Subject: Geared stepping motor for our wafer handler

Hello,

We build wafer handling machines and need a compact rotary drive for one of their axes: a five-phase stepping motor with a gearhead that also reports its position. We would take about 3,000 a year. This is a mid-priced machine part. Cost matters, but not more than smooth, repeatable positioning.

The shaft must give 5 N m continuously, at up to 210 degrees a second, and 9 N m for starts from rest. It carries up to 25 kg, which means 250 N sideways at the middle of our hub, 16 mm ahead of the mounting face. It must also take 200 N pushing in along the shaft. Steps and position feedback must be no coarser than 0.01 degree at the shaft, with no more than 4 arcmin of lost motion.

The drive bolts to our plate with four M4 screws on a 34 mm square, put in from the motor's side, and centres in a 24 H7 bore, 6 mm deep. Our hub has a 10 mm bore and takes a 3 x 3 mm key to JIS B 1301. The shaft must end 24 mm ahead of the mounting face.

Behind that face we have 130 mm of length and a 50 x 50 mm section, with extra room on one side for the leads. The whole drive should weigh less than 600 g, since it travels on another axis.

The machine has a 24 V five-phase driver, which gives 0.75 A a phase over five wires, and a counter for 5 V signals A, B and index. Please provide two leads of 300 mm, which must be impossible to plug in the wrong way round or into each other's sockets.

The drive works in clean indoor air, so no grease may escape at the shaft. Our emergency stop cuts the driver's supply. The axis does not have to hold its position after that.

Kind regards

## Design

**Torque from a 50 mm section**

The gear ratio comes first. A hybrid stepping motor about 43 mm across, short enough to leave room for a gear, holds about 0.13 N m. To give 5 N m directly, it would have to be 5 / 0.13 = 38 times as strong, so the gear has to do the work. A five-phase motor with 50 rotor teeth makes 0.72° steps. At 100:1 that becomes 0.0072° at the shaft, inside the 0.01° asked for.

A planetary gearhead is the cheap way to 100:1. But even with a ring gear 40 mm across, 4 arcmin is only 0.023 mm at the teeth, and several stages have to share it. A strain wave gear does it in one stage: a flexible cup with 200 teeth in a ring with 202 gives 200 / 2 = 100. I buy it as a size 10 set rated at 5 N m.

At an estimated efficiency of 70%, 5 N m needs 5 / (100 x 0.7) = 0.071 N m from the motor. From rest, 0.13 x 100 x 0.7 = 9.1 N m. That holds the load, but doesn't start it: where one full step hands over to the next, 18 electrical degrees off the peak, only 9.1 x cos 18° = 8.7 N m are left.

A separate motor bolted to a gearbox would be easier to exchange, but it needs a front plate on the motor and a rear plate on the gearbox. I let one 10 mm middle plate serve as both. Gear housing, middle plate, stator and rear cap form a round body of 43 mm with two flats 38 mm apart. Four M2.5 x 45 screws tie them together, with 7.5 mm of thread in the gear housing. Of the torque they carry only the motor's own share, because the ring gear passes the output torque straight into the gear housing.

Behind the 42 mm flange the housing narrows to 37.8 mm. The customer's M4 screws can then be put in behind the flange, and a hexagon key passes beside the wider barrel.

**Side load, and keeping the cup centred**

The 250 N acts 28 mm ahead of the middle of the output bearings. Two 8 mm deep groove bearings side by side would put 250 x 32 / 8 = 1,000 N on the front one. Set 20 mm apart, they would still put 250 x 44 / 20 = 550 N on it, and use up 12 of the 12.5 mm of spare length. I choose a matched 7001A angular contact pair, back to back. Its load centres lie 19.6 mm apart, so the front bearing sees 250 x 37.8 / 19.6 = 480 N. Its 200 N of preload also removes the play that would let the cup wander in the ring.

The output shaft is 42CrMo4. Its weakest section under the side load is the 10.9 mm thread relief: 250 N x 20.7 mm / 127 mm³ = 41 MPa. With 9 N m added, the inner end of the keyway in the 10 mm shaft is worse off: 27 MPa of bending and 51 MPa of shear make √(27² + 3 x 51²) = 92 MPa, or about 280 MPa with a notch factor of 3. Quenched and tempered, the steel bears about 500 MPa in fatigue. At 9 N m the key pushes with 1,800 N on 1.2 x 15 mm of the hub's keyway, which is 100 MPa; mild steel yields at 235 MPa.

One M4 screw clamps the cup to the shaft. Friction alone isn't enough: 4 kN x 0.15 x 5.5 mm = 3.3 N m. Two 2.5 mm dowels on an 11 mm circle take the torque, with 9,000 / 11 = 820 N on each, or 167 MPa in shear. Handbooks allow unhardened pins about 80 MPa, so hardened ISO 8734 pins must replace the model's ISO 2338 ones. Any play there would be lost motion, so the dowel holes are reamed through cup and shaft together. The price is that the two stay a pair for life.

The ring's register is 34 H6, and the bearing seat is held within a 0.025 mm position zone to it. An Oldham coupling lets the cam float 0.2 mm and centre itself in the mesh.

A turned retainer holds the bearings' outer rings, carries the lip seal and forms the customer's 24 h7 pilot. Each ring of a matched pair may be 0.25 mm narrow, so retainer and nut both have 0.7 mm of travel left.

**Sixty micrometres of air**

The stator has ten poles of four teeth. The poles stand 36° apart, exactly five tooth pitches, so without a shift all of them would pull at once. I shift each by 0.6 of a pitch from the last. Opposite poles then differ by three whole pitches and work as one phase. The rotor has two caps of 50 teeth, half a pitch apart, with an axially magnetised ring magnet between them.

At 210°/s the rotor turns at 3,500 r/min, and its field alternates at 3,500 / 60 x 50 = 2.9 kHz. Both cores are therefore stacked from 0.5 mm electrical steel. The rotor shaft is non-magnetic stainless steel, so that it doesn't short-circuit the magnet.

Each coil has 50 turns of 0.23 mm wire. A phase has 2.2 ohms. At each full step four of the five carry 0.75 A, and give off 4 x 0.75² x 2.2 = 5 W. A ring-shaped board behind the coils closes them into a pentagon, which suits the five-wire driver.

The air gap is 0.06 mm. End sheets on the stack form spigots, ground from the honed bore, and these centre both end housings. A split wave washer preloads the rotor's bearings with 47 N/mm x 0.6 mm = 28 N, and a chosen shim takes up the stack's tolerance.

**Counting on the fast side**

An encoder on the output would need 36,000 counts a turn for 0.01°. On the rotor, 500 lines give 2,000 counts, or 0.0018° at the output, and each full step is four counts. The drawback is that it can't see the gear wind up.

The encoder stands on an aluminium adapter ring behind the motor. A moulded base with crush beads places the optical pickup, and a gauge sets the code wheel's height. The cover snaps on.

**How the pieces are made**

At 3,000 a year, dies pay for gear housing, middle plate and rear cap. They are cast in A380 with draft, and their end faces, registers, seats and holes are machined afterwards. Laminations are stamped. Insulators, encoder base, cover and bushings are moulded. Shafts, retainer, nut, clamp, adapter ring and code wheel hub are turned. Gear set, bearings, seal, magnet, code disc and pickup are bought.

**Closing it, and opening it again**

The output group goes in from the front, then retainer and key. Cup and ring gear follow from the rear. The rotor comes next with the middle plate and the cam. The wound stator is lowered over it on two guide rods while the magnet is still unmagnetised, since its pull would drag the rotor across the gap. The closed motor is then magnetised.

The cable slots in rear cap and cover are open at one edge, so each slides over its bushing and the cores need no slack. Both leads leave on the same side, and a cable tie grips each bushing.

For service, cover, board and code wheel come off from the rear. The adapter ring half covers the tie screws, so encoder and ring have to come off before the motor can be opened. Its magnet would then drag the rotor onto the stator, so a guide for opening it has to be designed.

**Against the brief**

- 5 N m up to 210°/s on 24 V: missed. I estimate that 5 N m holds to about 115°/s, with 2.7 N m left at 210°/s. A 48 V driver should keep 5 N m to about 2 x 115 = 230°/s, which is so little to spare that it has to be measured. Question to the customer: can this axis have one, still at 0.75 A a phase? Heat in continuous running isn't worked out yet: iron losses at 2.9 kHz add to the 5 W, and the winding's temperature has to be measured.
- 9 N m from rest: missed, at 8.7 N m. Stator and rotor stacks must grow until the motor holds well over 9 / (100 x 0.7 x cos 18°) = 0.135 N m, and the air gap must widen, since longer stacks pull harder on the rotor. Length and gap have to be worked out together, and with them the torque at speed and the rotor's place in the gap. The gear's efficiency and short-time rating are still to be tested.
- 250 N sideways, 200 N inward: met by the shaft, with 280 MPa against about 500 MPa. Bearing life is to be tested.
- Step and feedback: met, 0.0072° and 0.0018°.
- Lost motion: to be tested. I expect less than 3 arcmin.
- Mounting, key and shaft end: met, with four M4 holes on a 34 mm square, a 3 x 3 mm key and a 10 mm shaft that ends 24 mm ahead. The pilot stands 5.5 mm high, or 5 mm with the narrowest bearings.
- Size: met with the short stacks, 117.5 mm behind the face and 43 mm across, without the lead exits. The longer ones have 130 - 117.5 = 12.5 mm to grow into.
- Mass: about 500 g by estimate with the short stacks, to be weighed with the longer ones.
- Leads: met, 300 mm long, with keyed plugs of two different families.
- Driver and counter: met, five wires at 0.75 A a phase, and A, B and index at 5 V.
- Grease: one lip seal at the shaft, to be tested.
- Holding without power: not asked for, and there is no brake.
- Cost: not costed. Parts, dies and assembly have to be priced before release.

The tightest spot is the air gap. With every fit, run-out and the magnet's pull at its limit, I estimate that the rotor stands 0.059 mm off centre in a 0.06 mm gap. First motors need a check for rubbing when warm.

**Short of torque, at rest and at speed**

The model that follows still has the short stacks and the narrow air gap, and counts on 24 V. Both shortfalls hold up its release: no dies are ordered until the customer has agreed to a 48 V driver, and first motors with the new stacks and gap have given 9 N m from rest and 5 N m at 210°/s.

design.py (build123d, millimetres) builds the pieces and their assembly, and ends with product, the parts list, where each made piece names the folder of its shop programs. Its other words: bodies: what moves as one, the first standing still; joins: how the copies of a body hold; joints: a tree, each at 0 in the pose drawn; flexible: thin and springy; couples: gears, screws, belts and cables; cables: drawn only; order: each copy with the way it comes from, and how far; show: about six seconds of the product at work; stands: false if it is held, hung or bolted down; mounted: what a wall, door or bench holds; part_of: the larger machine; in_place: wound, tied or threaded where it sits; carries: the load of its use; yearly: how many are made in a year; spec: the ratings, loads, sizes and flows of such a product; drives: what moves each axis; tools: tool points with their payload; unit: two parts of one bought reducer or screw; tolerances: datums, sizes and fits that matter, by piece. Part 1 of 2:

FILE: design.py
"""Five-phase stepping motor with a 100:1 strain wave gear and an optical encoder.

Every piece has the motor's axis as its Z, pointing from the output to the encoder; X points to the cable side.
"""
from functools import cache
from math import cos, hypot, radians, sin, sqrt, tan

from build123d import *


# Stations along the axis, from the mounting face
SHAFT_TIP, SHAFT_STEP = -24, -6.5
NECK_END, HOUSING_END, PLATE_END, STATOR_END, CAP_END = 30.5, 48.5, 58.5, 74.5, 88
RING_END, BASE_AT, COVER_END = 92.7, 93, 117.5

# Body: round, with two flats
BODY_D, BODY_FLATS, SEAM, BODY_BLEND = 43, 38, 0.3, 1
AXIS_HEIGHT = BODY_D / 2
DRAFT, CORE_DRAFT, LEAD_IN = 1, 2, 0.3
SHUT_OFF = 3  # the lean of a notch's edges, along which the halves of a mould or die shut on each other
REGISTER_D, REGISTER_PLAY = 34, 0.03  # centres ring gear, middle plate, stator and rear cap
STACK_SPIGOT_D = REGISTER_D - 0.02  # ground on the stack's own bore, so that the air gap stays even
TIE_CIRCLE, TIE_ANGLES, TIE_HOLE = 38, (30, 150, 210, 330), 2.8
TIE_LENGTH, TIE_THREAD, TIE_HEAD_D, TIE_HEAD_H = 45, 8.5, 4.5, 1.7  # JIS B 1111 pan head, M2.5
PITCH = {2: 0.4, 2.5: 0.45, 3: 0.5, 4: 0.7}  # ISO coarse threads
TAP_DRILL = {2: 1.6, 2.5: 2.05, 3: 2.5, 4: 3.3}
DRILL_ANGLE = 140

# Gear housing
FLANGE_W, FLANGE_T, FLANGE_R, FLANGE_EDGE, FLANGE_DRAFT = 42, 6.6, 3.5, 0.8, 1.5
MOUNT_PITCH, MOUNT_HOLE, MOUNT_SEAT = 34, 4.5, 7  # for M4, ISO 273 medium
SEAT_DEPTH, SEAT_DRAFT = 0.1, 0.6
NECK_D, NECK_ROOT, SHOULDER_EDGE = 37.8, 1, 0.4
CUP_ROOM_D = 26

# Output bearings, retainer and seal
# The output pair is ground to 200 N of preload, back to back: its load centres lie 19.6 apart. 250 N on the key tilts the shaft 0.6 mrad,
# which moves the cup's boss 0.005 and its axis at the teeth 0.014
OUTPUT_BEARING = (12, 28, 8)  # 7001A, 30 degrees
MOTOR_BEARING = (5, 16, 5)  # 625-2RS: the front one's lips keep the gear's grease out of the motor
SEAT_FIT, SLIP_FIT = 0.008, 0.02  # bearing seats are m5 on the shafts, H7 in the housings
MOTOR_SEAT_BAND, MOTOR_SEAT_POSITION = 0.018, 0.02  # 16 H7, bored in one chucking with the stator's register
RETAINER_D, RETAINER_T, RETAINER_BORE = 38, 4, 13
TAKE_UP = 0.7  # the travel left to retainer and nut, so that they clamp a matched pair whose rings are each 0.25 narrow (ISO 492)
RECESS_DEPTH = RETAINER_T + TAKE_UP
RETAINER_SINK = 0.2  # under the mounting face
RETAINER_RECESS_D, RETAINER_RECESS, NUT_ROOM_D, NUT_ROOM = 24.5, 0.8, 19.5, 4.5
RETAINER_CIRCLE, RETAINER_SCREWS, RETAINER_THREAD = 32.5, 4, 5
RETAINER_HOLE, RETAINER_COUNTERBORE, RETAINER_HEAD_SEAT = 2.4, 4.2, 2.4  # for M2
PILOT_D, PILOT_H, PILOT_FIT = 24, 5.5, 0.01  # h7
SEAL_BORE, SEAL_D, SEAL_W, SEAL_RIM_SQUEEZE, SEAL_LIP_SQUEEZE = 11, 17, 4, 0.12, 0.2
SEAL_TRACK_D, SEAL_LEAD_IN = SEAL_BORE - SLIP_FIT, 0.15  # bearings and nut pass over it without scoring it
BEARINGS_END = RETAINER_T + 2 * OUTPUT_BEARING[2]

# Output shaft
SHAFT_D, SHAFT_CHAMFER, CENTRE_HOLE = 10, 0.4, 2.5
KEY_W, KEY_LENGTH, KEYWAY_W, KEYWAY_DEPTH = 3, 16.5, 2.98, 1.8  # JIS B 1301, 3 x 3, in a P9 keyway
NUT_FLATS, NUT_T, NUT_PITCH, NUT_FACE_D = 16, 4, 0.75, 15.6  # M12 x 0.75; it clamps the inner rings on the shaft's flange
THREAD_AT, RELIEF_W, RELIEF_D = -0.5, 1.3, 10.9
RELIEF_AT = RETAINER_T + TAKE_UP - RELIEF_W
HEAD_D, HEAD_T, HEAD_PILOT_H = 17, 5, 1.6  # the flange that carries the cup
# Each shaft's dowel holes are drilled and reamed through its own cup, clamped on the ground pilot; the two are marked and stay a pair
DOWEL_D, DOWEL_LENGTH, DOWEL_DEPTH, DOWEL_CIRCLE = 2.5, 6, 3, 11
DOWEL_HOLE, DOWEL_DRILL, DOWEL_DRILL_DEPTH, CUP_THREAD = 2.48, 2.4, 4, 10.5
CUP_AT = BEARINGS_END + HEAD_T

# Strain wave set: 200 and 202 teeth, module 0.125
CUP_TEETH, RING_TEETH = 200, 202
RATIO = CUP_TEETH / (RING_TEETH - CUP_TEETH)
CUP_BORE, CUP_WALL, CUP_TIP_D, CUP_LENGTH = 24.4, 0.2, 25.2, 19
CUP_BOSS_D, CUP_BOSS_T, CUP_PILOT_D = 16, 2, 6
GEAR_FIT = 0.01  # of the cup on its pilot and the ring in its register
OUTPUT_SEAT_BAND, OUTPUT_SEAT_POSITION = 0.015, 0.025  # the lower part of 28 H7, and its zone to the ring's register
CUP_PILOT_BAND = 0.008  # IT6, upward from the pilot's size
CLAMP_D, CLAMP_T, CLAMP_HOLE, CLAMP_DOWEL_HOLE = 15.5, 2.5, 4.5, 2.7
RING_GEAR_W, RING_GEAR_BORE, RING_GEAR_CIRCLE, RING_GEAR_SCREWS, RING_GEAR_THREAD = 6, 25.3, 30, 8, 4.8
RING_GEAR_AT = CUP_AT + CUP_LENGTH - RING_GEAR_W
CAM_HUB_AT, CAM_HUB_D, CAM_HUB_W, CAM_W, CAM_OVAL, CAM_BALLS = 35, 12, 4.5, 4, 0.25, 17
CAM_AT, CAM_FLOAT = CAM_HUB_AT + CAM_HUB_W, 0.2  # on the set's Oldham coupling the cam centres itself in the mesh; the motor's axis is 0.06 off at most
SLIDER_T, TONGUE_W, TONGUE_H, TONGUE_PLAY, CAM_CLIP_D, CAM_CLIP_T, CAM_END_PLAY = 1.5, 2.5, 1, 0.02, 10.5, 0.8, 0.05

# Middle plate
SPIGOT_H, PLATE_LIP_D = 2, 12
GREASE_POCKET = (20, 30, 4.5)  # inside, outside, depth
FRONT_BEARING_END = HOUSING_END + MOTOR_BEARING[2]

# Stator: ten poles of four teeth
SHEET, END_SHEETS, POLES, PHASES, POLE_TEETH = 0.5, 2, 10, 5, 4
STATOR_SHEETS = round((STATOR_END - PLATE_END) / SHEET)  # stator and rotor are stacked to height, within 0.25, by a sheet more or less
STACK_AT, STACK_END = PLATE_END - END_SHEETS * SHEET, STATOR_END + END_SHEETS * SHEET
ROTOR_D, AIR_GAP, ROTOR_TEETH, TOOTH_DEPTH, TOOTH_SHARE = 22, 0.06, 50, 0.55, 0.42
POLE_W, SHOE_BACK, YOKE_INSIDE, BORE_LEAD_IN = 2.4, 12.2, 16.1, 0.2
POLE_STEP, TOOTH_STEP = 360 / POLES, 360 / ROTOR_TEETH
POLE_SHIFT = 0.6  # of a tooth pitch, from each pole to the next
WINDING_ORDER = (3, 8, 6, 1, 9, 4, 2, 7, 5, 10)  # round the pentagon

# Slot insulators, coils and coil board
LINER_T, LINER_PLAY, LINER_LENGTH, LINER_DRAFT, INSULATOR_T = 0.7, 0.02, 8.8, 0.6, 0.8
LINING = LINER_PLAY + LINER_T
NEEDLE_LANE = 1  # stays free down the middle of each slot, for a winding needle of 0.8
RIM_INSIDE, RIM_OUTSIDE, RIM_H = YOKE_INSIDE - LINING, 16.15, 3.7
CHEEK_INSIDE, CHEEK_H = 12.1, 2.9
# 50 turns of 0.23 wire, 0.255 over the enamel, are 2.55 mm2: 58% of the 4.4 mm2 beside the lane, and 55% of the section over the pole's end
COIL_INSIDE, COIL_OUTSIDE, COIL_END = SHOE_BACK + LINING + LINER_PLAY, RIM_INSIDE - LINER_PLAY, 1.9
COIL_BOARD_T, COIL_BOARD_BORE, COIL_BOARD_D, PAD_CIRCLE, COIL_BOARD_TAB = 0.8, 21, 30.5, 26.4, 3.2
COIL_PAD_HOLE, LEAD_PAD_HOLE, LEAD_PAD_ANGLES = 0.6, 1, (18, -90, -54, 54, 90)  # over the lanes that lie nearest to the lead's exit
COIL_BOARD_AT = STACK_END + CHEEK_H

# Rotor
MAGNET_D, MAGNET_T, CORE_D, CORE_FLAT, BOND_GAP = 20, 2, 6, 2.6, 0.02
ROTOR_SHEETS = round((STACK_END - STACK_AT - MAGNET_T) / 2 / SHEET)  # in each cap
MAGNET_AT = STACK_AT + ROTOR_SHEETS * SHEET
COLLAR_D, SPACER_LENGTH = 8, 4
REAR_BEARING_AT = STACK_END + SPACER_LENGTH
TAIL_D, TAIL_AT, TAIL_END, FLAT_DEPTH = 4, 102.3, 110, 0.5
ROTOR_EDGE, CORE_LEAD_IN, ROTOR_CENTRE_HOLE = 0.2, 0.45, 1.5

# Rear cap
NOTCH_X, NOTCH_Y, NOTCH_ANGLE, NOTCH_DEPTH, NOTCH_R, CAP_EDGE = 13.4, 5.7, 10, 2, 1, 0.3
CAP_ROOM_D, CAP_FLOOR, CAP_REGISTER, CAP_ROOT = 33.4, 84.5, 2, 0.8
BOSS_D, BOSS_AT, CAP_BORE = 19.6, 79.5, 12
# The washer gives 47 N a mm: 28 N and 1040 MPa as fitted, 23 to 33 N within 0.1 of that, against 18 N of thrust from the cam
WAVE_D, WAVE_BORE, WAVE_T, WAVE_GAP, WAVE_PRELOAD, WAVE_SPLIT = 16, 11.2, 0.2, 0.8, 0.6, 10
SHIM_D, SHIM_BORE, SHIM_T = 15.9, 10, 0.5  # DIN 988; chosen from 0 to 1.3, in steps of 0.1, by the measured height of the rear bearing over the stator
SHIM_SEAT = REAR_BEARING_AT + MOTOR_BEARING[2] + WAVE_GAP + SHIM_T

# Adapter ring and encoder base
ENCODER_D = 38
RING_BORE, RING_SPIGOT_H, RING_SCREW_CIRCLE, BASE_SCREW_CIRCLE, BASE_SCREW_ANGLE = 9, 1.5, 25, 19, 65
SMALL_HOLE, SMALL_COUNTERSINK = 2.9, 5.7  # for M2.5
SHEET_BORE, SHEET_HOLE = 9.5, 3
ENCODER_TURN = 45  # of the snap arms, from the cable side
BASE_D, BASE_T, BASE_PILOT_H, BASE_BORE, MOULD_PLAY = 34.8, 2, 2, 6.4, 0.2
GATE_FLAT = 0.8  # on the base's rim: the gate's vestige, 0.5 at most, stays clear of the cover
LUG_W, LUG_T, LUG_H, BARB, CATCH_ANGLE = 7, 1.5, 7, 0.5, 45  # on the sloped catches the cover pulls off with about 45 N
POST_CIRCLE, POST_D, POST_HOLE, POST_HOLE_DEPTH, POST_CORE, POST_ROOT = 28, 4.6, 1.75, 7, 3, 0.5
# Pilot and cradle place the pickup, and their crush beads leave no play: 0.02 for the adapter, 0.03 for the pilot and 0.06 of moulding make 0.11, where it bears 0.13
CRUSH, BEAD_R, PILOT_BEADS = 0.04, 0.6, 3
CRADLE_T, CRADLE_LENGTH, CRADLE_GRIP, RIB_DRAFT = 1.4, 4, 2, 0.5
GUARD_AT, GUARD_T, GUARD_W, GUARD_H = 11.4, 1.2, 8, 12  # between the disc's rim and the lead

# Cover
COVER_WALL, COVER_R, COVER_DRAFT = 1.5, 4, 0.6
TAB_W, TAB_H, TAB_GAP = 9.6, 4.5, 0.3
SLIT_PITCH, SLIT_W, SLIT_LENGTH = 8.4, 0.7, 12.2
WINDOW_W, WINDOW_AT, WINDOW_H = 3.8, 3.5, 2.4

# Code wheel, pickup and encoder board
HUB_AT = 103  # set by a gauge on the base, clear of the shaft's shoulder, so that no stack's height moves the disc in the pickup
HUB_D, HUB_PILOT_D, HUB_PILOT_H, HUB_SCREW_AT = 11, 8, 1.1, 107
DISC_D, DISC_T, DISC_LINES, DISC_TRACK, DISC_INDEX = 22, 0.1, 500, (9.2, 10.4), (8, 8.8)
DISC_AT = HUB_AT + HUB_PILOT_H - DISC_T
BOARD_AT, BOARD_D, BOARD_T, BOARD_HOLE = 112, 33.6, 1.6, 2.6  # the holes let the board follow the pickup
PICKUP_INSIDE, PICKUP_OUTSIDE, PICKUP_W, PICKUP_H, PICKUP_GAP = 7.5, 15.5, 9, 11.5, 1.7
PICKUP_PINS, PICKUP_ROWS, PICKUP_PITCH, PIN_D, PIN_HOLE = 5, (14, 12), 1.27, 0.45, 0.7
PEG_AT, PEG_PITCH, PEG_D, PEG_H, PEG_HOLE = 9.2, 6.6, 1, 1.2, 1.05
HEADER_AT, HEADER_PITCH, HEADER_SIZE, HEADER_PLUG_H, HEADER_GRIP = 14.4, 1.5, (3.5, 9, 4.5), 1.1, 0.04  # JST ZH

# Cables
CABLE_D, CORE_WIRE_D, COIL_WIRE_D, WAYS = 3.6, 0.9, 0.23, 5
EXIT_W, EXIT_DEPTH, PLUG_AT = 5, 6.8, 75  # the slots in rear cap and cover
MOTOR_CABLE_AT, ENCODER_CABLE_AT = STATOR_END + EXIT_DEPTH, BASE_AT + EXIT_DEPTH
BUSHING_GROOVE, BUSHING_COLLAR, BUSHING_FLANGE = 1.6, (8, 1.2), (7, 1)  # the collar lies behind the wall
BUSHING_INSIDE = BODY_FLATS / 2 - BUSHING_GROOVE - BUSHING_COLLAR[1]
SNOUT_D, SNOUT_LENGTH, CABLE_TIE_AT, CABLE_TIE_W, CABLE_TIE_SQUEEZE = 5.4, 8, 4, 2.5, 0.2
MOTOR_PLUG, ENCODER_PLUG = (14.8, 7.8, 4.1, 2.5), (11.8, 6.9, 4.5, 2)  # JST XH and PH, so that they can't be swapped: width, length, height, pitch


def slope(angle):
    return tan(radians(angle))


def polar(r, angle):
    return r * cos(radians(angle)), r * sin(radians(angle))


def turned(point, angle):
    return polar(point[0], angle)[0] - polar(point[1], angle)[1], polar(point[0], angle)[1] + polar(point[1], angle)[0]


def figure(points, plane=Plane.XY):
    with BuildSketch(plane) as sketch:
        Polygon(*points, align=None)
    return sketch.sketch


def half_section(*points):
    """The (radius, z) outline of a round piece."""
    return figure(points, Plane.XZ)


def body_outline(z, inset=0, blend=BODY_BLEND):
    with BuildSketch(Plane.XY.offset(z)) as sketch:
        Circle(BODY_D / 2 - inset)
        Rectangle(BODY_FLATS - 2 * inset, 2 * BODY_D, mode=Mode.INTERSECT)
        if blend:
            fillet(sketch.vertices(), blend)
    return sketch.sketch


def hexagon(flats, z):
    with BuildSketch(Plane.XY.offset(z)) as sketch:
        RegularPolygon(flats / 2, 6, major_radius=False)
    return sketch.sketch


def drill_point(d):
    return d / 2 / slope(DRILL_ANGLE / 2)


def drilled_depth(d, thread):
    return thread + 2.5 * PITCH[d]


def tapped_hole(d, thread):
    """A blind tapped hole, from z = 0 downward."""
    core, depth = TAP_DRILL[d], drilled_depth(d, thread)
    with BuildPart() as hole:
        revolve(half_section((0, 0), (0, -depth - drill_point(core)), (core / 2, -depth), (core / 2, -thread), (d / 2, -thread), (d / 2, 0)), Axis.Z)
    return hole.part


TIE_SPOTS = [polar(TIE_CIRCLE / 2, angle) for angle in TIE_ANGLES]
MOUNT_SPOTS = [(x * MOUNT_PITCH / 2, y * MOUNT_PITCH / 2) for x, y in ((1, 1), (-1, 1), (-1, -1), (1, -1))]
RETAINER_SPOTS = [polar(RETAINER_CIRCLE / 2, (k + 0.5) * 360 / RETAINER_SCREWS) for k in range(RETAINER_SCREWS)]
RING_GEAR_SPOTS = [polar(RING_GEAR_CIRCLE / 2, k * 360 / RING_GEAR_SCREWS) for k in range(RING_GEAR_SCREWS)]
DOWEL_SPOTS = [(side * DOWEL_CIRCLE / 2, 0) for side in (1, -1)]
RING_SCREW_SPOTS = [(0, side * RING_SCREW_CIRCLE / 2) for side in (1, -1)]
BASE_SCREW_SPOTS = [polar(side * BASE_SCREW_CIRCLE / 2, BASE_SCREW_ANGLE) for side in (1, -1)]
POST_SPOTS = [(0, side * POST_CIRCLE / 2) for side in (1, -1)]
COIL_PADS = [polar(PAD_CIRCLE / 2, k * POLE_STEP) for k in range(POLES)]
LEAD_PADS = [polar(PAD_CIRCLE / 2, angle) for angle in LEAD_PAD_ANGLES]
PICKUP_PADS = [(-row, (k - (PICKUP_PINS - 1) / 2) * PICKUP_PITCH) for row in PICKUP_ROWS for k in range(PICKUP_PINS)]
PEG_SPOTS = [(-PEG_AT, side * PEG_PITCH / 2) for side in (1, -1)]
HEADER_PADS = [(HEADER_AT, (k - (WAYS - 1) / 2) * HEADER_PITCH) for k in range(WAYS)]
ON_AXIS = (Align.CENTER, Align.CENTER, Align.MIN)
UNDER = (Align.CENTER, Align.CENTER, Align.MAX)


# ---------------------------------------------------------------- gearhead

def beyond_slope(z, half, draft, way):
    """All that lies on that side (way) of a face with draft along X, which passes z at X = half."""
    rise = way * BODY_D * slope(draft)
    return figure([(half - BODY_D, z + rise), (half + BODY_D, z - rise), (half + BODY_D, z + way * FLANGE_T), (half - BODY_D, z + way * FLANGE_T)], Plane.XZ)


def housing_flange(stock):
    """The flange has draft on both sides of the die's parting, the plane X = 0."""
    half = FLANGE_W / 2
    wide = half + FLANGE_W * slope(DRAFT)
    with BuildPart() as flange:
        with BuildSketch(Plane.XY.offset(-stock)) as outline:
            Polygon((half, -half), (half, half), (-half, wide), (-half, -wide), align=None)
            fillet(outline.vertices(), FLANGE_R)
        extrude(amount=FLANGE_T + stock + 2)
        extrude(beyond_slope(FLANGE_T, half, FLANGE_DRAFT, 1), FLANGE_W, both=True, mode=Mode.SUBTRACT)
        fillet(flange.faces().sort_by(Axis.Z)[-1].edges(), FLANGE_EDGE)
        split(bisect_by=Plane.YZ)
        mirror(about=Plane.YZ)
    return flange.part


def housing_barrel(stock):
    with BuildPart() as barrel:
        extrude(body_outline(NECK_END - 2, blend=0), HOUSING_END + stock - NECK_END + 2)
        chamfer(barrel.edges().group_by(Axis.Z)[-1], SEAM + stock)
        extrude(beyond_slope(NECK_END, BODY_FLATS / 2, DRAFT, -1), BODY_D, both=True, mode=Mode.SUBTRACT)
        chamfer(barrel.faces().sort_by(Axis.Z)[0].edges(), SHOULDER_EDGE)
        split(bisect_by=Plane.YZ)
        mirror(about=Plane.YZ)
    return barrel.part


def mounting_seats():
    """Shallow seats for the screw heads; each runs out toward the flange's side, so that the die draws"""
    with BuildPart() as seats:
        with Locations(Pos(MOUNT_PITCH / 2, MOUNT_PITCH / 2, FLANGE_T - SEAT_DEPTH) * Rot(Y=SEAT_DRAFT)):
            Cylinder(MOUNT_SEAT / 2, 1, align=ON_AXIS)
            Box(MOUNT_SEAT, MOUNT_SEAT, 1, align=(Align.MIN, Align.CENTER, Align.MIN))
        mirror(about=Plane.XZ)
        mirror(about=Plane.YZ)
    return seats.part


def housing_skin(front_stock=0, rear_stock=0):
    """The gear housing's outside, with stock on its end faces."""
    with BuildPart() as skin:
        add(housing_flange(front_stock))
        with Locations((0, 0, 1)):
            Cylinder(NECK_D / 2, NECK_END + 1, align=ON_AXIS)
        on_root = lambda e: abs(hypot(*tuple(e @ 0.3)[:2]) - NECK_D / 2) < 0.01 and e.bounding_box().max.Z < 2 * FLANGE_T
        fillet(skin.edges().filter_by(on_root), NECK_ROOT)
        add(housing_barrel(rear_stock))
        add(mounting_seats(), mode=Mode.SUBTRACT)
    return skin.part


def make_gear_housing():
    seat, recess, register, room = (OUTPUT_BEARING[1] + SEAT_FIT) / 2, RETAINER_D / 2, REGISTER_D / 2, CUP_ROOM_D / 2
    with BuildPart() as housing:
        add(housing_skin())
        revolve(half_section(
            (0, 0), (recess + LEAD_IN, 0), (recess, LEAD_IN), (recess, RECESS_DEPTH), (seat + LEAD_IN, RECESS_DEPTH), (seat, RECESS_DEPTH + LEAD_IN),
            (seat, BEARINGS_END), (room, BEARINGS_END), (room, RING_GEAR_AT), (register, RING_GEAR_AT),
            (register, HOUSING_END - LEAD_IN), (register + LEAD_IN, HOUSING_END), (0, HOUSING_END)), Axis.Z, mode=Mode.SUBTRACT)
        with Locations(*MOUNT_SPOTS):
            Cylinder(MOUNT_HOLE / 2, FLANGE_T + 1, align=ON_AXIS, mode=Mode.SUBTRACT)
        with Locations(*[Pos(x, y, RECESS_DEPTH) * Rot(X=180) for x, y in RETAINER_SPOTS]):
            add(tapped_hole(2, RETAINER_THREAD), mode=Mode.SUBTRACT)
        with Locations(*[(x, y, RING_GEAR_AT) for x, y in RING_GEAR_SPOTS]):
            add(tapped_hole(2, RING_GEAR_THREAD), mode=Mode.SUBTRACT)
        with Locations(*[(x, y, HOUSING_END) for x, y in TIE_SPOTS]):
            add(tapped_hole(2.5, TIE_THREAD), mode=Mode.SUBTRACT)
    return housing.part


def make_bearing_retainer():
    rim, pilot, seal, bore, recess = (RETAINER_D - REGISTER_PLAY) / 2, (PILOT_D - PILOT_FIT) / 2, SEAL_D / 2, RETAINER_BORE / 2, RETAINER_RECESS_D / 2
    with BuildPart() as retainer:
        revolve(half_section(
            (seal + LEAD_IN, -PILOT_H), (pilot - LEAD_IN, -PILOT_H), (pilot, LEAD_IN - PILOT_H), (pilot, RETAINER_SINK), (rim, RETAINER_SINK),
            (rim, RETAINER_T - LEAD_IN), (rim - LEAD_IN, RETAINER_T), (recess, RETAINER_T), (recess, RETAINER_T - RETAINER_RECESS),
            (NUT_ROOM_D / 2, RETAINER_T - RETAINER_RECESS), (NUT_ROOM_D / 2, RETAINER_T - NUT_ROOM), (bore, RETAINER_T - NUT_ROOM),
            (bore, SEAL_W - PILOT_H), (seal, SEAL_W - PILOT_H), (seal, LEAD_IN - PILOT_H)), Axis.Z)
        with Locations(*RETAINER_SPOTS):
            Cylinder(RETAINER_HOLE / 2, RETAINER_T, align=ON_AXIS, mode=Mode.SUBTRACT)
            Cylinder(RETAINER_COUNTERBORE / 2, RETAINER_HEAD_SEAT, align=ON_AXIS, mode=Mode.SUBTRACT)
    return retainer.part


def key_outline(width):
    """Square at the shaft's tip, round at the inner end; on the side that looks along +Y."""
    with BuildSketch(Plane.XZ.offset(KEYWAY_DEPTH - SHAFT_D / 2)) as sketch:
        with Locations((0, SHAFT_TIP)):
            Rectangle(width, KEY_LENGTH - KEY_W / 2, align=(Align.CENTER, Align.MIN))
        with Locations((0, SHAFT_TIP + KEY_LENGTH - KEY_W / 2)):
            Circle(width / 2)
    return sketch.sketch


def make_output_shaft():
    end, journal, head, pilot, groove = SHAFT_D / 2, (OUTPUT_BEARING[0] + SEAT_FIT) / 2, HEAD_D / 2, (CUP_PILOT_D - GEAR_FIT) / 2, RELIEF_D / 2
    track, thread, groove_end, top = SEAL_TRACK_D / 2, OUTPUT_BEARING[0] / 2, RELIEF_AT + RELIEF_W, CUP_AT + HEAD_PILOT_H
    with BuildPart() as shaft:
        revolve(half_section(
            (0, SHAFT_TIP + CENTRE_HOLE / 2 / slope(30)), (CENTRE_HOLE / 2, SHAFT_TIP), (end - SHAFT_CHAMFER, SHAFT_TIP), (end, SHAFT_TIP + SHAFT_CHAMFER),
            (end, SHAFT_STEP), (track - SEAL_LEAD_IN, SHAFT_STEP), (track, SHAFT_STEP + SEAL_LEAD_IN / slope(30)), (track, THREAD_AT),
            (thread, THREAD_AT + thread - track), (thread, RELIEF_AT), (groove, RELIEF_AT), (groove, groove_end), (journal, groove_end), (journal, BEARINGS_END),
            (head, BEARINGS_END), (head, CUP_AT - LEAD_IN), (head - LEAD_IN, CUP_AT), (pilot, CUP_AT), (pilot, top - LEAD_IN), (pilot - LEAD_IN, top), (0, top)), Axis.Z)
        extrude(key_outline(KEYWAY_W), KEY_W, dir=(0, 1, 0), mode=Mode.SUBTRACT)
        with Locations((0, 0, top)):
            add(tapped_hole(4, CUP_THREAD), mode=Mode.SUBTRACT)
        with Locations(*[(x, y, CUP_AT) for x, y in DOWEL_SPOTS]):
            Cylinder(DOWEL_HOLE / 2, DOWEL_DEPTH, align=UNDER, mode=Mode.SUBTRACT)
            Cylinder(DOWEL_DRILL / 2, DOWEL_DRILL_DEPTH - drill_point(DOWEL_DRILL), align=UNDER, mode=Mode.SUBTRACT)
    return shaft.part


def make_bearing_nut():
    face, rim = NUT_FACE_D / 2, NUT_FLATS / 2 + 2
    edge = (rim - face) * slope(30)
    with BuildPart() as nut:
        extrude(hexagon(NUT_FLATS, 0), NUT_T)
        revolve(half_section((0, 0), (face, 0), (rim, edge), (rim, NUT_T - edge), (face, NUT_T), (0, NUT_T)), Axis.Z, mode=Mode.INTERSECT)
        Hole(OUTPUT_BEARING[0] / 2)
    return nut.part


def make_key():
    with BuildPart() as key:
        extrude(key_outline(KEY_W), KEY_W, dir=(0, 1, 0))
    return key.part


def make_cup_clamp():
    with BuildPart() as clamp:
        Cylinder(CLAMP_D / 2, CLAMP_T, align=ON_AXIS)
        chamfer(clamp.edges().sort_by(Axis.Z)[0], LEAD_IN)
        Hole(CLAMP_HOLE / 2)
        with Locations(*DOWEL_SPOTS):
            Hole(CLAMP_DOWEL_HOLE / 2)
    return clamp.part


def make_flexspline():
    # The cam bends the cup 0.125 out into the ring's teeth at two places; here it is round, and its teeth are a plain band
    bore, wall, band = CUP_BORE / 2, CUP_BORE / 2 + CUP_WALL, CUP_LENGTH - RING_GEAR_W
    with BuildPart() as cup:
        revolve(half_section(
            (CUP_PILOT_D / 2, 0), (CUP_BOSS_D / 2, 0), (CUP_BOSS_D / 2, CUP_BOSS_T - CUP_WALL), (wall, CUP_BOSS_T - CUP_WALL),
            (wall, band - LEAD_IN), (CUP_TIP_D / 2, band), (CUP_TIP_D / 2, CUP_LENGTH), (bore, CUP_LENGTH), (bore, CUP_BOSS_T), (CUP_PILOT_D / 2, CUP_BOSS_T)), Axis.Z)
        corner = lambda r: cup.edges().filter_by(GeomType.CIRCLE).filter_by(lambda e: abs(e.radius - r) < 0.01).sort_by(Axis.Z)[0]
        fillet(corner(bore), 2 * CUP_WALL)
        fillet(corner(wall), 3 * CUP_WALL)
        with Locations(*DOWEL_SPOTS):
            Hole(DOWEL_D / 2)  # sold as pilot holes; reamed H7 together with the shaft, so that the m6 dowels leave no backlash
    return cup.part


def make_circular_spline():
    # Its teeth are a plain bore
    with BuildPart() as ring:
        Cylinder((REGISTER_D - GEAR_FIT) / 2, RING_GEAR_W, align=ON_AXIS)
        chamfer(ring.edges().filter_by(GeomType.CIRCLE), LEAD_IN)
        Hole(RING_GEAR_BORE / 2)
        with Locations(*RING_GEAR_SPOTS):
            Hole(1.1)
    return ring.part


def make_wave_generator():
    """Oval cam and flexible ball bearing; the coupling's slider lies in its recess, and drives it by the groove along Y."""
    major, race, ball = CUP_BORE / 2 - SLIP_FIT, 0.6, 1.25
    path = major - race - ball + 0.05
    with BuildPart() as generator:
        with BuildSketch():
            Ellipse(major, major - CAM_OVAL)
            Ellipse(major - race, major - race - CAM_OVAL, mode=Mode.SUBTRACT)
            Ellipse(path - ball + 0.05, path - ball + 0.05 - CAM_OVAL)
        extrude(amount=CAM_W)
        angles = [k * 360 / CAM_BALLS for k in range(CAM_BALLS)]
        with Locations(*[Pos(polar(path, a)[0], polar(path - CAM_OVAL, a)[1], CAM_W / 2) * Rot(Z=a + 90) for a in angles]):
            Sphere(ball)
        Hole(COLLAR_D / 2 + CAM_FLOAT)
        Cylinder(CAM_HUB_D / 2 + 2 * CAM_FLOAT, SLIDER_T, align=ON_AXIS, mode=Mode.SUBTRACT)
        Box(TONGUE_W + TONGUE_PLAY, CAM_HUB_D + 4 * CAM_FLOAT, SLIDER_T + TONGUE_H + CAM_END_PLAY, align=ON_AXIS, mode=Mode.SUBTRACT)
    return generator.part


def make_oldham_slider():
    """One tongue slides in the hub along X, the other in the cam along Y."""
    with BuildPart() as slider:
        Cylinder(CAM_HUB_D / 2, SLIDER_T, align=ON_AXIS)
        Box(CAM_HUB_D, TONGUE_W, TONGUE_H, align=UNDER)
        Box(TONGUE_W, CAM_HUB_D, SLIDER_T + TONGUE_H, align=ON_AXIS)
        Cylinder(CAM_HUB_D / 2, 2 * CAM_W, mode=Mode.INTERSECT)
        Hole(COLLAR_D / 2 + CAM_FLOAT)
    return slider.part


def make_generator_hub():
    """Its sleeve passes through slider and cam, and stops on the front motor bearing."""
    # The clip that keeps the cam on the sleeve is one with it
    with BuildPart() as hub:
        Cylinder(CAM_HUB_D / 2, CAM_HUB_W, align=ON_AXIS)
        with Locations((0, 0, CAM_HUB_W)):
            Box(2 * CAM_HUB_D, TONGUE_W + TONGUE_PLAY, TONGUE_H + CAM_END_PLAY, align=UNDER, mode=Mode.SUBTRACT)
        Cylinder(COLLAR_D / 2, HOUSING_END - CAM_HUB_AT, align=ON_AXIS)
        with Locations((0, 0, CAM_HUB_W + CAM_W + CAM_END_PLAY)):
            Cylinder(CAM_CLIP_D / 2, CAM_CLIP_T, align=ON_AXIS)
        Hole(MOTOR_BEARING[0] / 2)
        with Locations(Pos(0, 0, CAM_HUB_W / 2) * Rot(X=-90)):
            Cylinder(3 / 2, CAM_HUB_D, align=ON_AXIS, mode=Mode.SUBTRACT)
    return hub.part


# ---------------------------------------------------------------- motor

def plate_skin(stock=0):
    """The middle plate's outside; its die parts at the rear seam."""
    length = PLATE_END - HOUSING_END
    taper = (length - 2 * SEAM) * slope(DRAFT)
    with BuildPart() as skin:
        loft([body_outline(-stock, taper + SEAM + stock), body_outline(SEAM, taper), body_outline(length - SEAM), body_outline(length + stock, SEAM + stock)], ruled=True)
    return skin.part


def grease_pocket(stock=0):
    inside, outside, depth = GREASE_POCKET
    mouth, floor, lean = -SPIGOT_H - stock, depth - SPIGOT_H, depth * slope(2 * CORE_DRAFT)
    spread = stock * slope(2 * CORE_DRAFT)
    with BuildSketch(Plane.XZ) as sketch:
        Polygon((inside / 2 - spread, mouth), (outside / 2 + spread, mouth), (outside / 2 - lean, floor), (inside / 2 + lean, floor), align=None)
        fillet(sketch.vertices().group_by(Axis.Y)[-1], 1)
    return sketch.sketch


def make_middle_plate():
    length, spigot, register = PLATE_END - HOUSING_END, (REGISTER_D - REGISTER_PLAY) / 2, REGISTER_D / 2
    seat, floor = (MOTOR_BEARING[1] + SEAT_FIT) / 2, MOTOR_BEARING[2]
    with BuildPart() as plate:
        add(plate_skin())
        revolve(half_section((0, -SPIGOT_H), (spigot - LEAD_IN, -SPIGOT_H), (spigot, LEAD_IN - SPIGOT_H), (spigot, 0), (0, 0)), Axis.Z)
        revolve(half_section(
            (0, -SPIGOT_H), (PLATE_LIP_D / 2, -SPIGOT_H), (PLATE_LIP_D / 2, 0), (seat, 0), (seat, floor - LEAD_IN), (seat + LEAD_IN, floor),
            (register, floor), (register, length - LEAD_IN), (register + LEAD_IN, length), (0, length)), Axis.Z, mode=Mode.SUBTRACT)
        revolve(grease_pocket(), Axis.Z, mode=Mode.SUBTRACT)
        with Locations(*TIE_SPOTS):
            Hole(TIE_HOLE / 2)
    return plate.part


def tooth_angles(pole):
    """Where each tooth of that pole begins and ends, from the pole's middle."""
    shift = (pole * POLE_SHIFT + 0.5) % 1 - 0.5
    middles = [(k - (POLE_TEETH - 1) / 2 + shift) * TOOTH_STEP for k in range(POLE_TEETH)]
    return [(a - TOOTH_SHARE * TOOTH_STEP / 2, a + TOOTH_SHARE * TOOTH_STEP / 2) for a in middles]


def next_pole(point):
    """The point's mirror image in the middle line of the slot after the pole on +X."""
    return turned((point[0], -point[1]), POLE_STEP)


def slot_flank(gap=0):
    """The side of the pole on +X, from the back of its shoe to the yoke, that far inside the slot."""
    side = POLE_W / 2 + gap
    return [(SHOE_BACK + gap, side), (sqrt((YOKE_INSIDE - gap) ** 2 - side**2), side)]


def lane_edge(reach, gap=0):
    """How far from the pole's middle the needle's lane begins."""
    return reach * slope(POLE_STEP / 2) - (NEEDLE_LANE / 2 + gap) / cos(radians(POLE_STEP / 2))


def slot_corners(pole):
    """The winding slot between that pole and the next, as far as the backs of the shoes; the middle corner is where the yoke's tangents meet."""
    flank = slot_flank()
    apex = polar(YOKE_INSIDE**2 / turned(flank[1], -POLE_STEP / 2)[0], POLE_STEP / 2)
    return [turned(point, pole * POLE_STEP) for point in (*flank, apex, *map(next_pole, reversed(flank)))]


def shoe_end(pole, angle):
    return turned((SHOE_BACK, SHOE_BACK * slope(angle)), pole * POLE_STEP)


def stator_window():
    """Bore, teeth and winding slots."""
    bore, points = ROTOR_D / 2 + AIR_GAP, []
    for pole in range(POLES):
        teeth = tooth_angles(pole)
        face = [polar(r, pole * POLE_STEP + a) for first, last in teeth for r, a in ((bore + TOOTH_DEPTH, first), (bore - 1, first), (bore - 1, last), (bore + TOOTH_DEPTH, last))]
        points += [shoe_end(pole, teeth[0][0]), *face[1:-1], shoe_end(pole, teeth[-1][1]), *slot_corners(pole)]
    with BuildSketch() as window:
        Polygon(*points, align=None)
        Circle(YOKE_INSIDE, mode=Mode.INTERSECT)
        Circle(bore)
    return window.sketch


def make_stator_lamination():
    with BuildPart() as lamination:
        extrude(body_outline(0), SHEET)
        extrude(stator_window(), SHEET, dir=(0, 0, 1), mode=Mode.SUBTRACT)
        with Locations(*TIE_SPOTS):
            Hole(TIE_HOLE / 2)
    return lamination.part


def make_end_lamination():
    """Its bevel leads the rotor into the bore."""
    bore = ROTOR_D / 2 + AIR_GAP
    with BuildPart() as lamination:
        Cylinder(STACK_SPIGOT_D / 2, SHEET, align=ON_AXIS)
        extrude(stator_window(), SHEET, dir=(0, 0, 1), mode=Mode.SUBTRACT)
        Cone(bore + BORE_LEAD_IN, bore - BORE_LEAD_IN, 2 * BORE_LEAD_IN, align=ON_AXIS, mode=Mode.SUBTRACT)
    return lamination.part


def liner_outline(z):
    """The lining of one slot: over the yoke, both poles' flanks and the backs of their shoes, as far as the needle's lane."""
    lean = -z * slope(LINER_DRAFT)
    with BuildSketch(Plane.XY.offset(z)) as sketch:
        with BuildLine():
            tips = []
            for gap in (LINER_PLAY + lean, LINING - lean):
                side = [(SHOE_BACK + gap, lane_edge(SHOE_BACK + gap, lean)), *slot_flank(gap)]
                Polyline(*side)
                ThreePointArc(side[-1], polar(YOKE_INSIDE - gap, POLE_STEP / 2), next_pole(side[-1]))
                Polyline(*map(next_pole, side))
                tips.append(side[0])
            Line(*tips)
            Line(*map(next_pole, tips))
        make_face()
    return sketch.sketch


def make_slot_insulator():
    """It lies on the stack at z = 0; the liners reach down into the slots, and their lips go on upward as the cheeks."""
    lean, wall = RIM_H * slope(LINER_DRAFT), SHOE_BACK + LINING
    cheek = [(reach, side * lane_edge(reach)) for reach, side in ((CHEEK_INSIDE, -1), (wall, -1), (wall, 1), (CHEEK_INSIDE, 1))]
    with BuildPart() as liner:
        loft([liner_outline(0), liner_outline(-LINER_LENGTH)])
    with BuildPart() as insulator:
        revolve(half_section((RIM_INSIDE, 0), (RIM_OUTSIDE, 0), (RIM_OUTSIDE - lean, RIM_H), (RIM_INSIDE + lean, RIM_H)), Axis.Z)
        with Locations((-RIM_OUTSIDE, 0, CHEEK_H)):  # the notch for the coil board's tab
            Box(COIL_BOARD_TAB, COIL_BOARD_TAB + MOULD_PLAY, RIM_H, align=ON_AXIS, mode=Mode.SUBTRACT)
        with BuildSketch():
            with PolarLocations(CHEEK_INSIDE, POLES):
                Rectangle(RIM_INSIDE + LINER_T / 2 - CHEEK_INSIDE, POLE_W + 2 * LINING, align=(Align.MIN, Align.CENTER))
        extrude(amount=INSULATOR_T)
        with BuildSketch():
            with PolarLocations(0, POLES):
                Polygon(*cheek, align=None)
        extrude(amount=CHEEK_H)
        with PolarLocations(0, POLES):
            add(liner.part)
    return insulator.part


def make_coil():
    """Round the pole that lies along +X; z = 0 is the middle of the stack."""
    # The 50 turns are one solid
    width, length = POLE_W + 2 * LINING, STACK_END - STACK_AT + 2 * INSULATOR_T
    with BuildPart() as coil:
        for reach in (COIL_INSIDE, YOKE_INSIDE):
            with BuildSketch(Plane.YZ.offset(reach)):
                RectangleRounded(2 * lane_edge(reach), length + 2 * COIL_END, lane_edge(reach) - width / 2)
        loft()
        Cylinder(COIL_OUTSIDE, 2 * length, rotation=(0, 0, 180), mode=Mode.INTERSECT)
        Box(3 * YOKE_INSIDE, width, length, mode=Mode.SUBTRACT)
    return coil.part


def make_coil_board():
    with BuildPart() as board:
        with BuildSketch():
            Circle(COIL_BOARD_D / 2)
            Rectangle(YOKE_INSIDE, COIL_BOARD_TAB, align=(Align.MAX, Align.CENTER))
        extrude(amount=COIL_BOARD_T)
        Hole(COIL_BOARD_BORE / 2)
        with Locations(*COIL_PADS):
            Hole(COIL_PAD_HOLE / 2)
        with Locations(*LEAD_PADS):
            Hole(LEAD_PAD_HOLE / 2)
    return board.part


def rotor_teeth(tip):
    """The teeth stand a quarter of a pitch off the flat's middle, so that a cap turned over is half a pitch on."""
    root, half = ROTOR_D / 2 - TOOTH_DEPTH, TOOTH_SHARE * ROTOR_D / 2 * radians(TOOTH_STEP) / 2
    tooth = [(root, -half), (tip, -half), (tip, half), (root, half)]
    return [turned(point, 90 + (k + 0.25) * TOOTH_STEP) for k in range(ROTOR_TEETH) for point in tooth]


def make_rotor_lamination():
    with BuildPart() as lamination:
        with BuildSketch():
            Polygon(*rotor_teeth(ROTOR_D / 2 + 1), align=None)
            Circle(ROTOR_D / 2, mode=Mode.INTERSECT)
        extrude(amount=SHEET)
        with BuildSketch():
            Circle(CORE_D / 2)
            with Locations((0, CORE_FLAT + BOND_GAP)):
                Rectangle(CORE_D, CORE_D, align=(Align.CENTER, Align.MIN), mode=Mode.SUBTRACT)
        extrude(amount=SHEET, mode=Mode.SUBTRACT)
    return lamination.part


def rotor_shaft_steps():
    """Diameter, from and to, measured from the shaft's front end."""
    journal, slip, rear_end = MOTOR_BEARING[0] + SEAT_FIT, MOTOR_BEARING[0] - SLIP_FIT, REAR_BEARING_AT + MOTOR_BEARING[2]
    sizes = [slip, journal, COLLAR_D, CORE_D - 2 * BOND_GAP, journal, slip, TAIL_D - SLIP_FIT]
    stations = [CAM_HUB_AT, HOUSING_END, FRONT_BEARING_END, STACK_AT, REAR_BEARING_AT - LEAD_IN, rear_end, TAIL_AT, TAIL_END]
    return [(d, a - CAM_HUB_AT, b - CAM_HUB_AT) for d, a, b in zip(sizes, stations, stations[1:])]


def rotor_shaft_flats():
    """Height over the axis, from and to: for the cam, the laminations and the code wheel."""
    steps = rotor_shaft_steps()
    return [(MOTOR_BEARING[0] / 2 - FLAT_DEPTH, 0, CAM_HUB_W), (CORE_FLAT, *steps[3][1:]), (TAIL_D / 2 - FLAT_DEPTH, steps[-1][1] + 1, steps[-1][2])]


def make_rotor_shaft():
    steps = rotor_shaft_steps()
    cam, _, _, core, _, slip, tail = steps
    centre = [(ROTOR_CENTRE_HOLE / 2, tail[2]), (0, tail[2] - ROTOR_CENTRE_HOLE / 2 / slope(30))]
    with BuildPart() as shaft:
        revolve(half_section((0, 0), *[(d / 2, z) for d, *ends in steps for z in ends], *centre), Axis.Z)
        rim = lambda d, z: [e for e in shaft.edges().filter_by(GeomType.CIRCLE) if abs(e.radius - d / 2) + abs(e.arc_center.Z - z) < 0.001]
        chamfer(rim(cam[0], 0) + rim(slip[0], slip[2]) + rim(tail[0], tail[2]), ROTOR_EDGE)
        chamfer(rim(core[0], core[2]), CORE_LEAD_IN)
        for height, start, end in rotor_shaft_flats():
            with Locations((0, height, start)):
                Box(COLLAR_D, COLLAR_D, end - start, align=(Align.CENTER, Align.MIN, Align.MIN), mode=Mode.SUBTRACT)
    return shaft.part


def make_ring(outside, bore, width):
    with BuildPart() as ring:
        Cylinder(outside / 2, width, align=ON_AXIS)
        Hole(bore / 2)
    return ring.part


def make_rotor_spacer():
    return make_ring(COLLAR_D, CORE_D, SPACER_LENGTH)


def make_wave_washer():
    """Three waves, as high as they are before the rear cap presses them. It is split, so that it clings in the bearing's seat and keeps the shim there."""
    rise = WAVE_GAP + WAVE_PRELOAD - WAVE_T
    angles = range(WAVE_SPLIT // 2, 360, WAVE_SPLIT)
    wave = lambda d: Edge.make_spline([(*polar(d / 2, angle), rise / 2 * (1 + cos(radians(3 * angle)))) for angle in angles])
    with BuildPart() as washer:
        add(Solid.extrude(Face.make_surface_from_curves(wave(WAVE_BORE), wave(WAVE_D)), (0, 0, WAVE_T)))
    return washer.part


def exit_outline(plane, width=EXIT_W, past=0):
    """A slot for a cable bushing: round about the plane's origin, and open toward -Y."""
    with BuildSketch(plane) as sketch:
        side, rise = polar(width / 2, SHUT_OFF)
        mouth = side + (rise + EXIT_DEPTH + past) * slope(SHUT_OFF)
        Polygon((-mouth, -EXIT_DEPTH - past), (mouth, -EXIT_DEPTH - past), (side, rise), (-side, rise), align=None)
        Circle(width / 2)
    return sketch.sketch


def cable_exit():
    """The slot through the wall at +X, open at z = 0"""
    with BuildPart() as slot:
        extrude(exit_outline(Plane((BOSS_D / 2 + 3, 0, EXIT_DEPTH), x_dir=(0, 1, 0), z_dir=(1, 0, 0)), past=1), BODY_D / 2)
    return slot.part


def collar_pocket():
    """Room for the bushing's collar in the rear cap's wall, open at z = 0"""
    width, inside, outside = BUSHING_COLLAR[0] + 2 * MOULD_PLAY, BUSHING_INSIDE - 1, BODY_FLATS / 2 - BUSHING_GROOVE
    lean = (EXIT_DEPTH + 1) * slope(DRAFT)
    with BuildPart() as pocket:
        extrude(exit_outline(Plane((inside - 1, 0, EXIT_DEPTH), x_dir=(0, 1, 0), z_dir=(1, 0, 0)), width, past=1), BODY_D / 2)
        extrude(half_section((inside - lean, -1), (outside + lean, -1), (outside - lean, 2 * EXIT_DEPTH + 1), (inside + lean, 2 * EXIT_DEPTH + 1)), width, both=True, mode=Mode.INTERSECT)
    return pocket.part

def cap_skin(stock=0):
    """The rear cap's outside with the notches for the screw heads; its die parts at the front seam."""
    length = CAP_END - STATOR_END
    taper, reach = (length - CAP_EDGE - SEAM) * slope(DRAFT), BODY_D / 2
    with BuildSketch(Plane.XY.offset(length - NOTCH_DEPTH)) as notch:
        Polygon((NOTCH_X, NOTCH_Y), (reach + 1, NOTCH_Y), (reach + 1, NOTCH_Y + reach), (NOTCH_X + reach * slope(NOTCH_ANGLE), NOTCH_Y + reach), align=None)
        fillet(notch.vertices().sort_by(Axis.X)[0], NOTCH_R)
    with BuildPart() as notches:
        extrude(notch.sketch, 2 * NOTCH_DEPTH, taper=-CORE_DRAFT)
        mirror(about=Plane.XZ)
        mirror(about=Plane.YZ)
    with BuildPart() as skin:
        loft([body_outline(-stock, SEAM + stock), body_outline(SEAM), body_outline(length - CAP_EDGE, taper), body_outline(length + stock, taper + CAP_EDGE + stock)], ruled=True)
        add(notches.part, mode=Mode.SUBTRACT)
    return skin.part


def cap_room(stock=0):
    """The cored room round the bearing boss."""
    floor, boss, lean = CAP_FLOOR - STATOR_END, BOSS_AT - STATOR_END, slope(CORE_DRAFT)
    with BuildSketch(Plane.XZ) as sketch:
        Polygon((0, -stock), (CAP_ROOM_D / 2 + stock * lean, -stock), (CAP_ROOM_D / 2 - floor * lean, floor),
                (BOSS_D / 2 + (floor - boss) * lean, floor), (BOSS_D / 2, boss), (0, boss), align=None)
        fillet(sketch.vertices().group_by(Axis.Y)[-1], CAP_ROOT)
    return sketch.sketch


def make_rear_cap():
    length, register, seat = CAP_END - STATOR_END, REGISTER_D / 2, (MOTOR_BEARING[1] + SEAT_FIT) / 2
    boss, floor = BOSS_AT - STATOR_END, SHIM_SEAT - STATOR_END
    with BuildPart() as cap:
        add(cap_skin())
        revolve(cap_room(), Axis.Z, mode=Mode.SUBTRACT)
        revolve(half_section(
            (0, 0), (register + LEAD_IN, 0), (register, LEAD_IN), (register, CAP_REGISTER), (seat + LEAD_IN, CAP_REGISTER), (seat + LEAD_IN, boss),
            (seat, boss + LEAD_IN), (seat, floor), (CAP_BORE / 2, floor), (CAP_BORE / 2, length - LEAD_IN), (CAP_BORE / 2 + LEAD_IN, length), (0, length)), Axis.Z, mode=Mode.SUBTRACT)
        with Locations(*TIE_SPOTS):
            Hole(TIE_HOLE / 2)
        with Locations(*RING_SCREW_SPOTS):
            Hole(2.5 / 2)
        add(cable_exit(), mode=Mode.SUBTRACT)
        add(collar_pocket(), mode=Mode.SUBTRACT)
    return cap.part


# ---------------------------------------------------------------- encoder

def make_adapter_ring():
    length, spigot, bore = RING_END - CAP_END, (CAP_BORE - REGISTER_PLAY) / 2, RING_BORE / 2
    with BuildPart() as ring:
        revolve(half_section(
            (bore, -RING_SPIGOT_H), (spigot - LEAD_IN, -RING_SPIGOT_H), (spigot, LEAD_IN - RING_SPIGOT_H), (spigot, 0), (ENCODER_D / 2, 0),
            (ENCODER_D / 2, length), (bore + LEAD_IN, length), (bore, length - LEAD_IN)), Axis.Z)
        with Locations(*[(x, y, length) for x, y in RING_SCREW_SPOTS]):
            CounterSinkHole(SMALL_HOLE / 2, SMALL_COUNTERSINK / 2, counter_sink_angle=90)
        with Locations(*BASE_SCREW_SPOTS):
            Hole(2.5 / 2)
    return ring.part


def make_insulating_sheet():
    with BuildPart() as sheet:
        Cylinder(ENCODER_D / 2, BASE_AT - RING_END, align=ON_AXIS)
        Hole(SHEET_BORE / 2)
        with Locations(*BASE_SCREW_SPOTS):
            Hole(SHEET_HOLE / 2)
    return sheet.part


def wall_segment(inside, outside, width, height):
    """A piece of a round wall that stands on +X, with draft all round."""
    lean = height * slope(DRAFT)
    with BuildPart() as segment:
        revolve(half_section((inside, 0), (outside, 0), (outside - lean, height), (inside + lean, height)), Axis.Z)
        extrude(figure([(-width / 2, 0), (width / 2, 0), (width / 2 - lean, height), (lean - width / 2, height)], Plane.YZ), outside, mode=Mode.INTERSECT)
    return segment.part


def catch_profile():
    """(radius, z) of a barb's underside: from its root in the lug to the cover's wall, and up the slope to its tip."""
    wall, catch = ENCODER_D / 2 - COVER_WALL, WINDOW_AT + MOULD_PLAY / 2
    return [(BASE_D / 2 - LUG_T / 3, catch), (wall - MOULD_PLAY / 2, catch), (wall + BARB, catch + (BARB + MOULD_PLAY / 2) / slope(CATCH_ANGLE))]


def barb():
    """It stands out from a lug on +X into the cover's window."""
    root, _, tip = catch_profile()
    with BuildPart() as part:
        extrude(half_section(*catch_profile(), (tip[0], tip[1] + 0.3), (root[0], LUG_H - MOULD_PLAY)), WINDOW_W / 2 - MOULD_PLAY, both=True)
    return part.part


def rib(start, end, width, height, lean):
    """A block on the base, between those two X, that narrows by lean a side on its way up."""
    with BuildPart() as block:
        for z, inset in ((0, 0), (height, lean)):
            with BuildSketch(Plane(((start + end) / 2, 0, z))):
                Rectangle(end - start - 2 * inset, width - 2 * inset)
        loft()
    return block.part


def pickup_cradle():
    """The pickup slides in along +X between its two cheeks, until it meets its back."""
    seat, lean = BOARD_AT - PICKUP_H - BASE_AT, slope(RIB_DRAFT)
    height, back, width = seat + CRADLE_GRIP, -PICKUP_INSIDE - seat * lean, PICKUP_W + MOULD_PLAY - 2 * seat * lean
    with BuildPart() as cradle:
        add(rib(back - CRADLE_LENGTH, back + CRADLE_T, width + 2 * CRADLE_T, height, height * lean))
        add(rib(-PICKUP_OUTSIDE, back, width, height, -height * lean), mode=Mode.SUBTRACT)
        with Locations((back - CRADLE_LENGTH + 2 * BEAD_R, 0)):
            with GridLocations(0, PICKUP_W + 2 * (BEAD_R - seat * lean - CRUSH), 1, 2):
                Cone(BEAD_R, BEAD_R - height * lean, height, align=ON_AXIS)
    return cradle.part


def make_encoder_base():
    """Its X axis runs through the two barbs."""
    height, pilot, rim = BOARD_AT - BASE_AT, (RING_BORE - MOULD_PLAY) / 2, BASE_D / 2
    step, lean = height - POST_HOLE_DEPTH, slope(COVER_DRAFT)
    posts = [turned(spot, -ENCODER_TURN) for spot in POST_SPOTS]
    with BuildPart() as post:
        revolve(half_section((0, 0), (POST_D / 2 + height * lean, 0), (POST_D / 2, height), (0, height)), Axis.Z)
    with BuildPart() as core:
        revolve(half_section((0, 0), (POST_CORE / 2, 0), (POST_CORE / 2 - step * lean, step), (POST_HOLE / 2, step), (POST_HOLE / 2, height - LEAD_IN), (POST_HOLE / 2 + LEAD_IN, height), (0, height)), Axis.Z)
    with BuildPart() as bead:
        revolve(half_section((0, 0), (BEAD_R, 0), (BEAD_R, 2 * LEAD_IN - BASE_PILOT_H), (BEAD_R / 2, LEAD_IN - BASE_PILOT_H), (0, LEAD_IN - BASE_PILOT_H)), Axis.Z)
    with BuildPart() as base:
        revolve(half_section(
            (BASE_BORE / 2, -BASE_PILOT_H), (pilot - LEAD_IN, -BASE_PILOT_H), (pilot, LEAD_IN - BASE_PILOT_H), (pilot, 0), (rim, 0),
            (rim - BASE_T * slope(DRAFT), BASE_T), (BASE_BORE / 2, BASE_T)), Axis.Z)
        split(bisect_by=Plane((0, GATE_FLAT - rim, 0), z_dir=(0, 1, -slope(DRAFT))))
        with PolarLocations(RING_BORE / 2 + CRUSH - BEAD_R, PILOT_BEADS):
            add(bead.part)
        with PolarLocations(0, 2):
            add(wall_segment(rim - LUG_T - MOULD_PLAY / 2, rim - MOULD_PLAY / 4, LUG_W, LUG_H))
            add(barb())
        with Locations(Rot(Z=90)):
            add(wall_segment(ENCODER_D / 2 - BASE_T, ENCODER_D / 2, TAB_W, TAB_H))
        with Locations(*posts):
            add(post.part)
        fillet([e for e in base.edges().filter_by(GeomType.CIRCLE) if abs(e.arc_center.Z - BASE_T) < 0.01 and POST_D / 2 < e.radius < BASE_BORE / 2 - 0.1], POST_ROOT)
        with Locations(*posts):
            add(core.part, mode=Mode.SUBTRACT)
        with Locations(Rot(Z=-ENCODER_TURN)):
            add(pickup_cradle())
            add(rib(GUARD_AT, GUARD_AT + GUARD_T, GUARD_W, GUARD_H, GUARD_H * slope(RIB_DRAFT)))
        with Locations(*[turned(spot, -ENCODER_TURN) for spot in BASE_SCREW_SPOTS]):
            Hole(SMALL_HOLE / 2)
    return base.part


def cover_body(wall):
    """The cover's outside, or the room inside a wall of that thickness."""
    length, radius = COVER_END - BASE_AT - wall, ENCODER_D / 2 - wall
    with BuildPart() as body:
        Cone(radius, radius - length * slope(COVER_DRAFT), length, align=ON_AXIS)
        fillet(body.edges().sort_by(Axis.Z)[-1], COVER_R - wall)
    return body.part


def cover_notches():
    """For the base's tab, and for the cable."""
    half, height = TAB_W / 2 + TAB_GAP, TAB_H + TAB_GAP
    lean = height / 2 * slope(SHUT_OFF)
    with BuildPart() as notches:
        extrude(figure([(-half - lean, 0), (half + lean, 0), (half - lean, height), (lean - half, height)], Plane.XZ), ENCODER_D, dir=(0, 1, 0))
        add(cable_exit(), rotation=(0, 0, -ENCODER_TURN))
    return notches.part


def snap_arm_cuts():
    """Two slits and a window, through both sides of the cover."""
    with BuildPart() as cuts:
        with BuildSketch(Plane.YZ):
            with GridLocations(SLIT_PITCH, 0, 2, 1):
                Rectangle(SLIT_W, SLIT_LENGTH, align=(Align.CENTER, Align.MIN))
            with Locations((0, WINDOW_AT)):
                Rectangle(WINDOW_W, WINDOW_H, align=(Align.CENTER, Align.MIN))
        extrude(amount=ENCODER_D, both=True)
    return cuts.part


def make_encoder_cover():
    """Its X axis runs through the two snap arms."""
    with BuildPart() as cover:
        add(cover_body(0))
        add(cover_body(COVER_WALL), mode=Mode.SUBTRACT)
        add(cover_notches(), mode=Mode.SUBTRACT)
        add(snap_arm_cuts(), mode=Mode.SUBTRACT)
    return cover.part


def make_wheel_hub():
    length, pilot, bore = TAIL_END - HUB_AT, (HUB_PILOT_D - 2 * BOND_GAP) / 2, TAIL_D / 2
    with BuildPart() as hub:
        revolve(half_section(
            (bore + LEAD_IN, 0), (pilot - LEAD_IN, 0), (pilot, LEAD_IN), (pilot, HUB_PILOT_H), (HUB_D / 2, HUB_PILOT_H),
            (HUB_D / 2, length), (bore, length), (bore, LEAD_IN)), Axis.Z)
        with Locations(Pos(0, 0, HUB_SCREW_AT - HUB_AT) * Rot(X=-90)):
            Cylinder(3 / 2, HUB_D, align=ON_AXIS, mode=Mode.SUBTRACT)
    return hub.part


def make_code_disc():
    # The slotted track is half as thick as the rest; here the disc is of one thickness
    half = radians(180 / DISC_LINES) * sum(DISC_TRACK) / 4
    slot = lambda track, angle: Wire.make_polygon([turned((r, v), angle) for r, v in zip((*track, *track[::-1]), (-half, -half, half, half))])
    slots = [slot(DISC_INDEX, 180), *[slot(DISC_TRACK, k * 360 / DISC_LINES) for k in range(DISC_LINES)]]
    with BuildPart() as disc:
        extrude(Face(Wire.make_circle(DISC_D / 2), [Wire.make_circle(HUB_PILOT_D / 2), *slots]), DISC_T, clean=False)
    return disc.part


def make_encoder_board():
    with BuildPart() as board:
        Cylinder(BOARD_D / 2, BOARD_T, align=ON_AXIS)
        with Locations(*POST_SPOTS):
            Hole(BOARD_HOLE / 2)
        with Locations(*PICKUP_PADS, *HEADER_PADS):
            Hole(PIN_HOLE / 2)
        with Locations(*PEG_SPOTS):
            Hole(PEG_HOLE / 2)
    return board.part
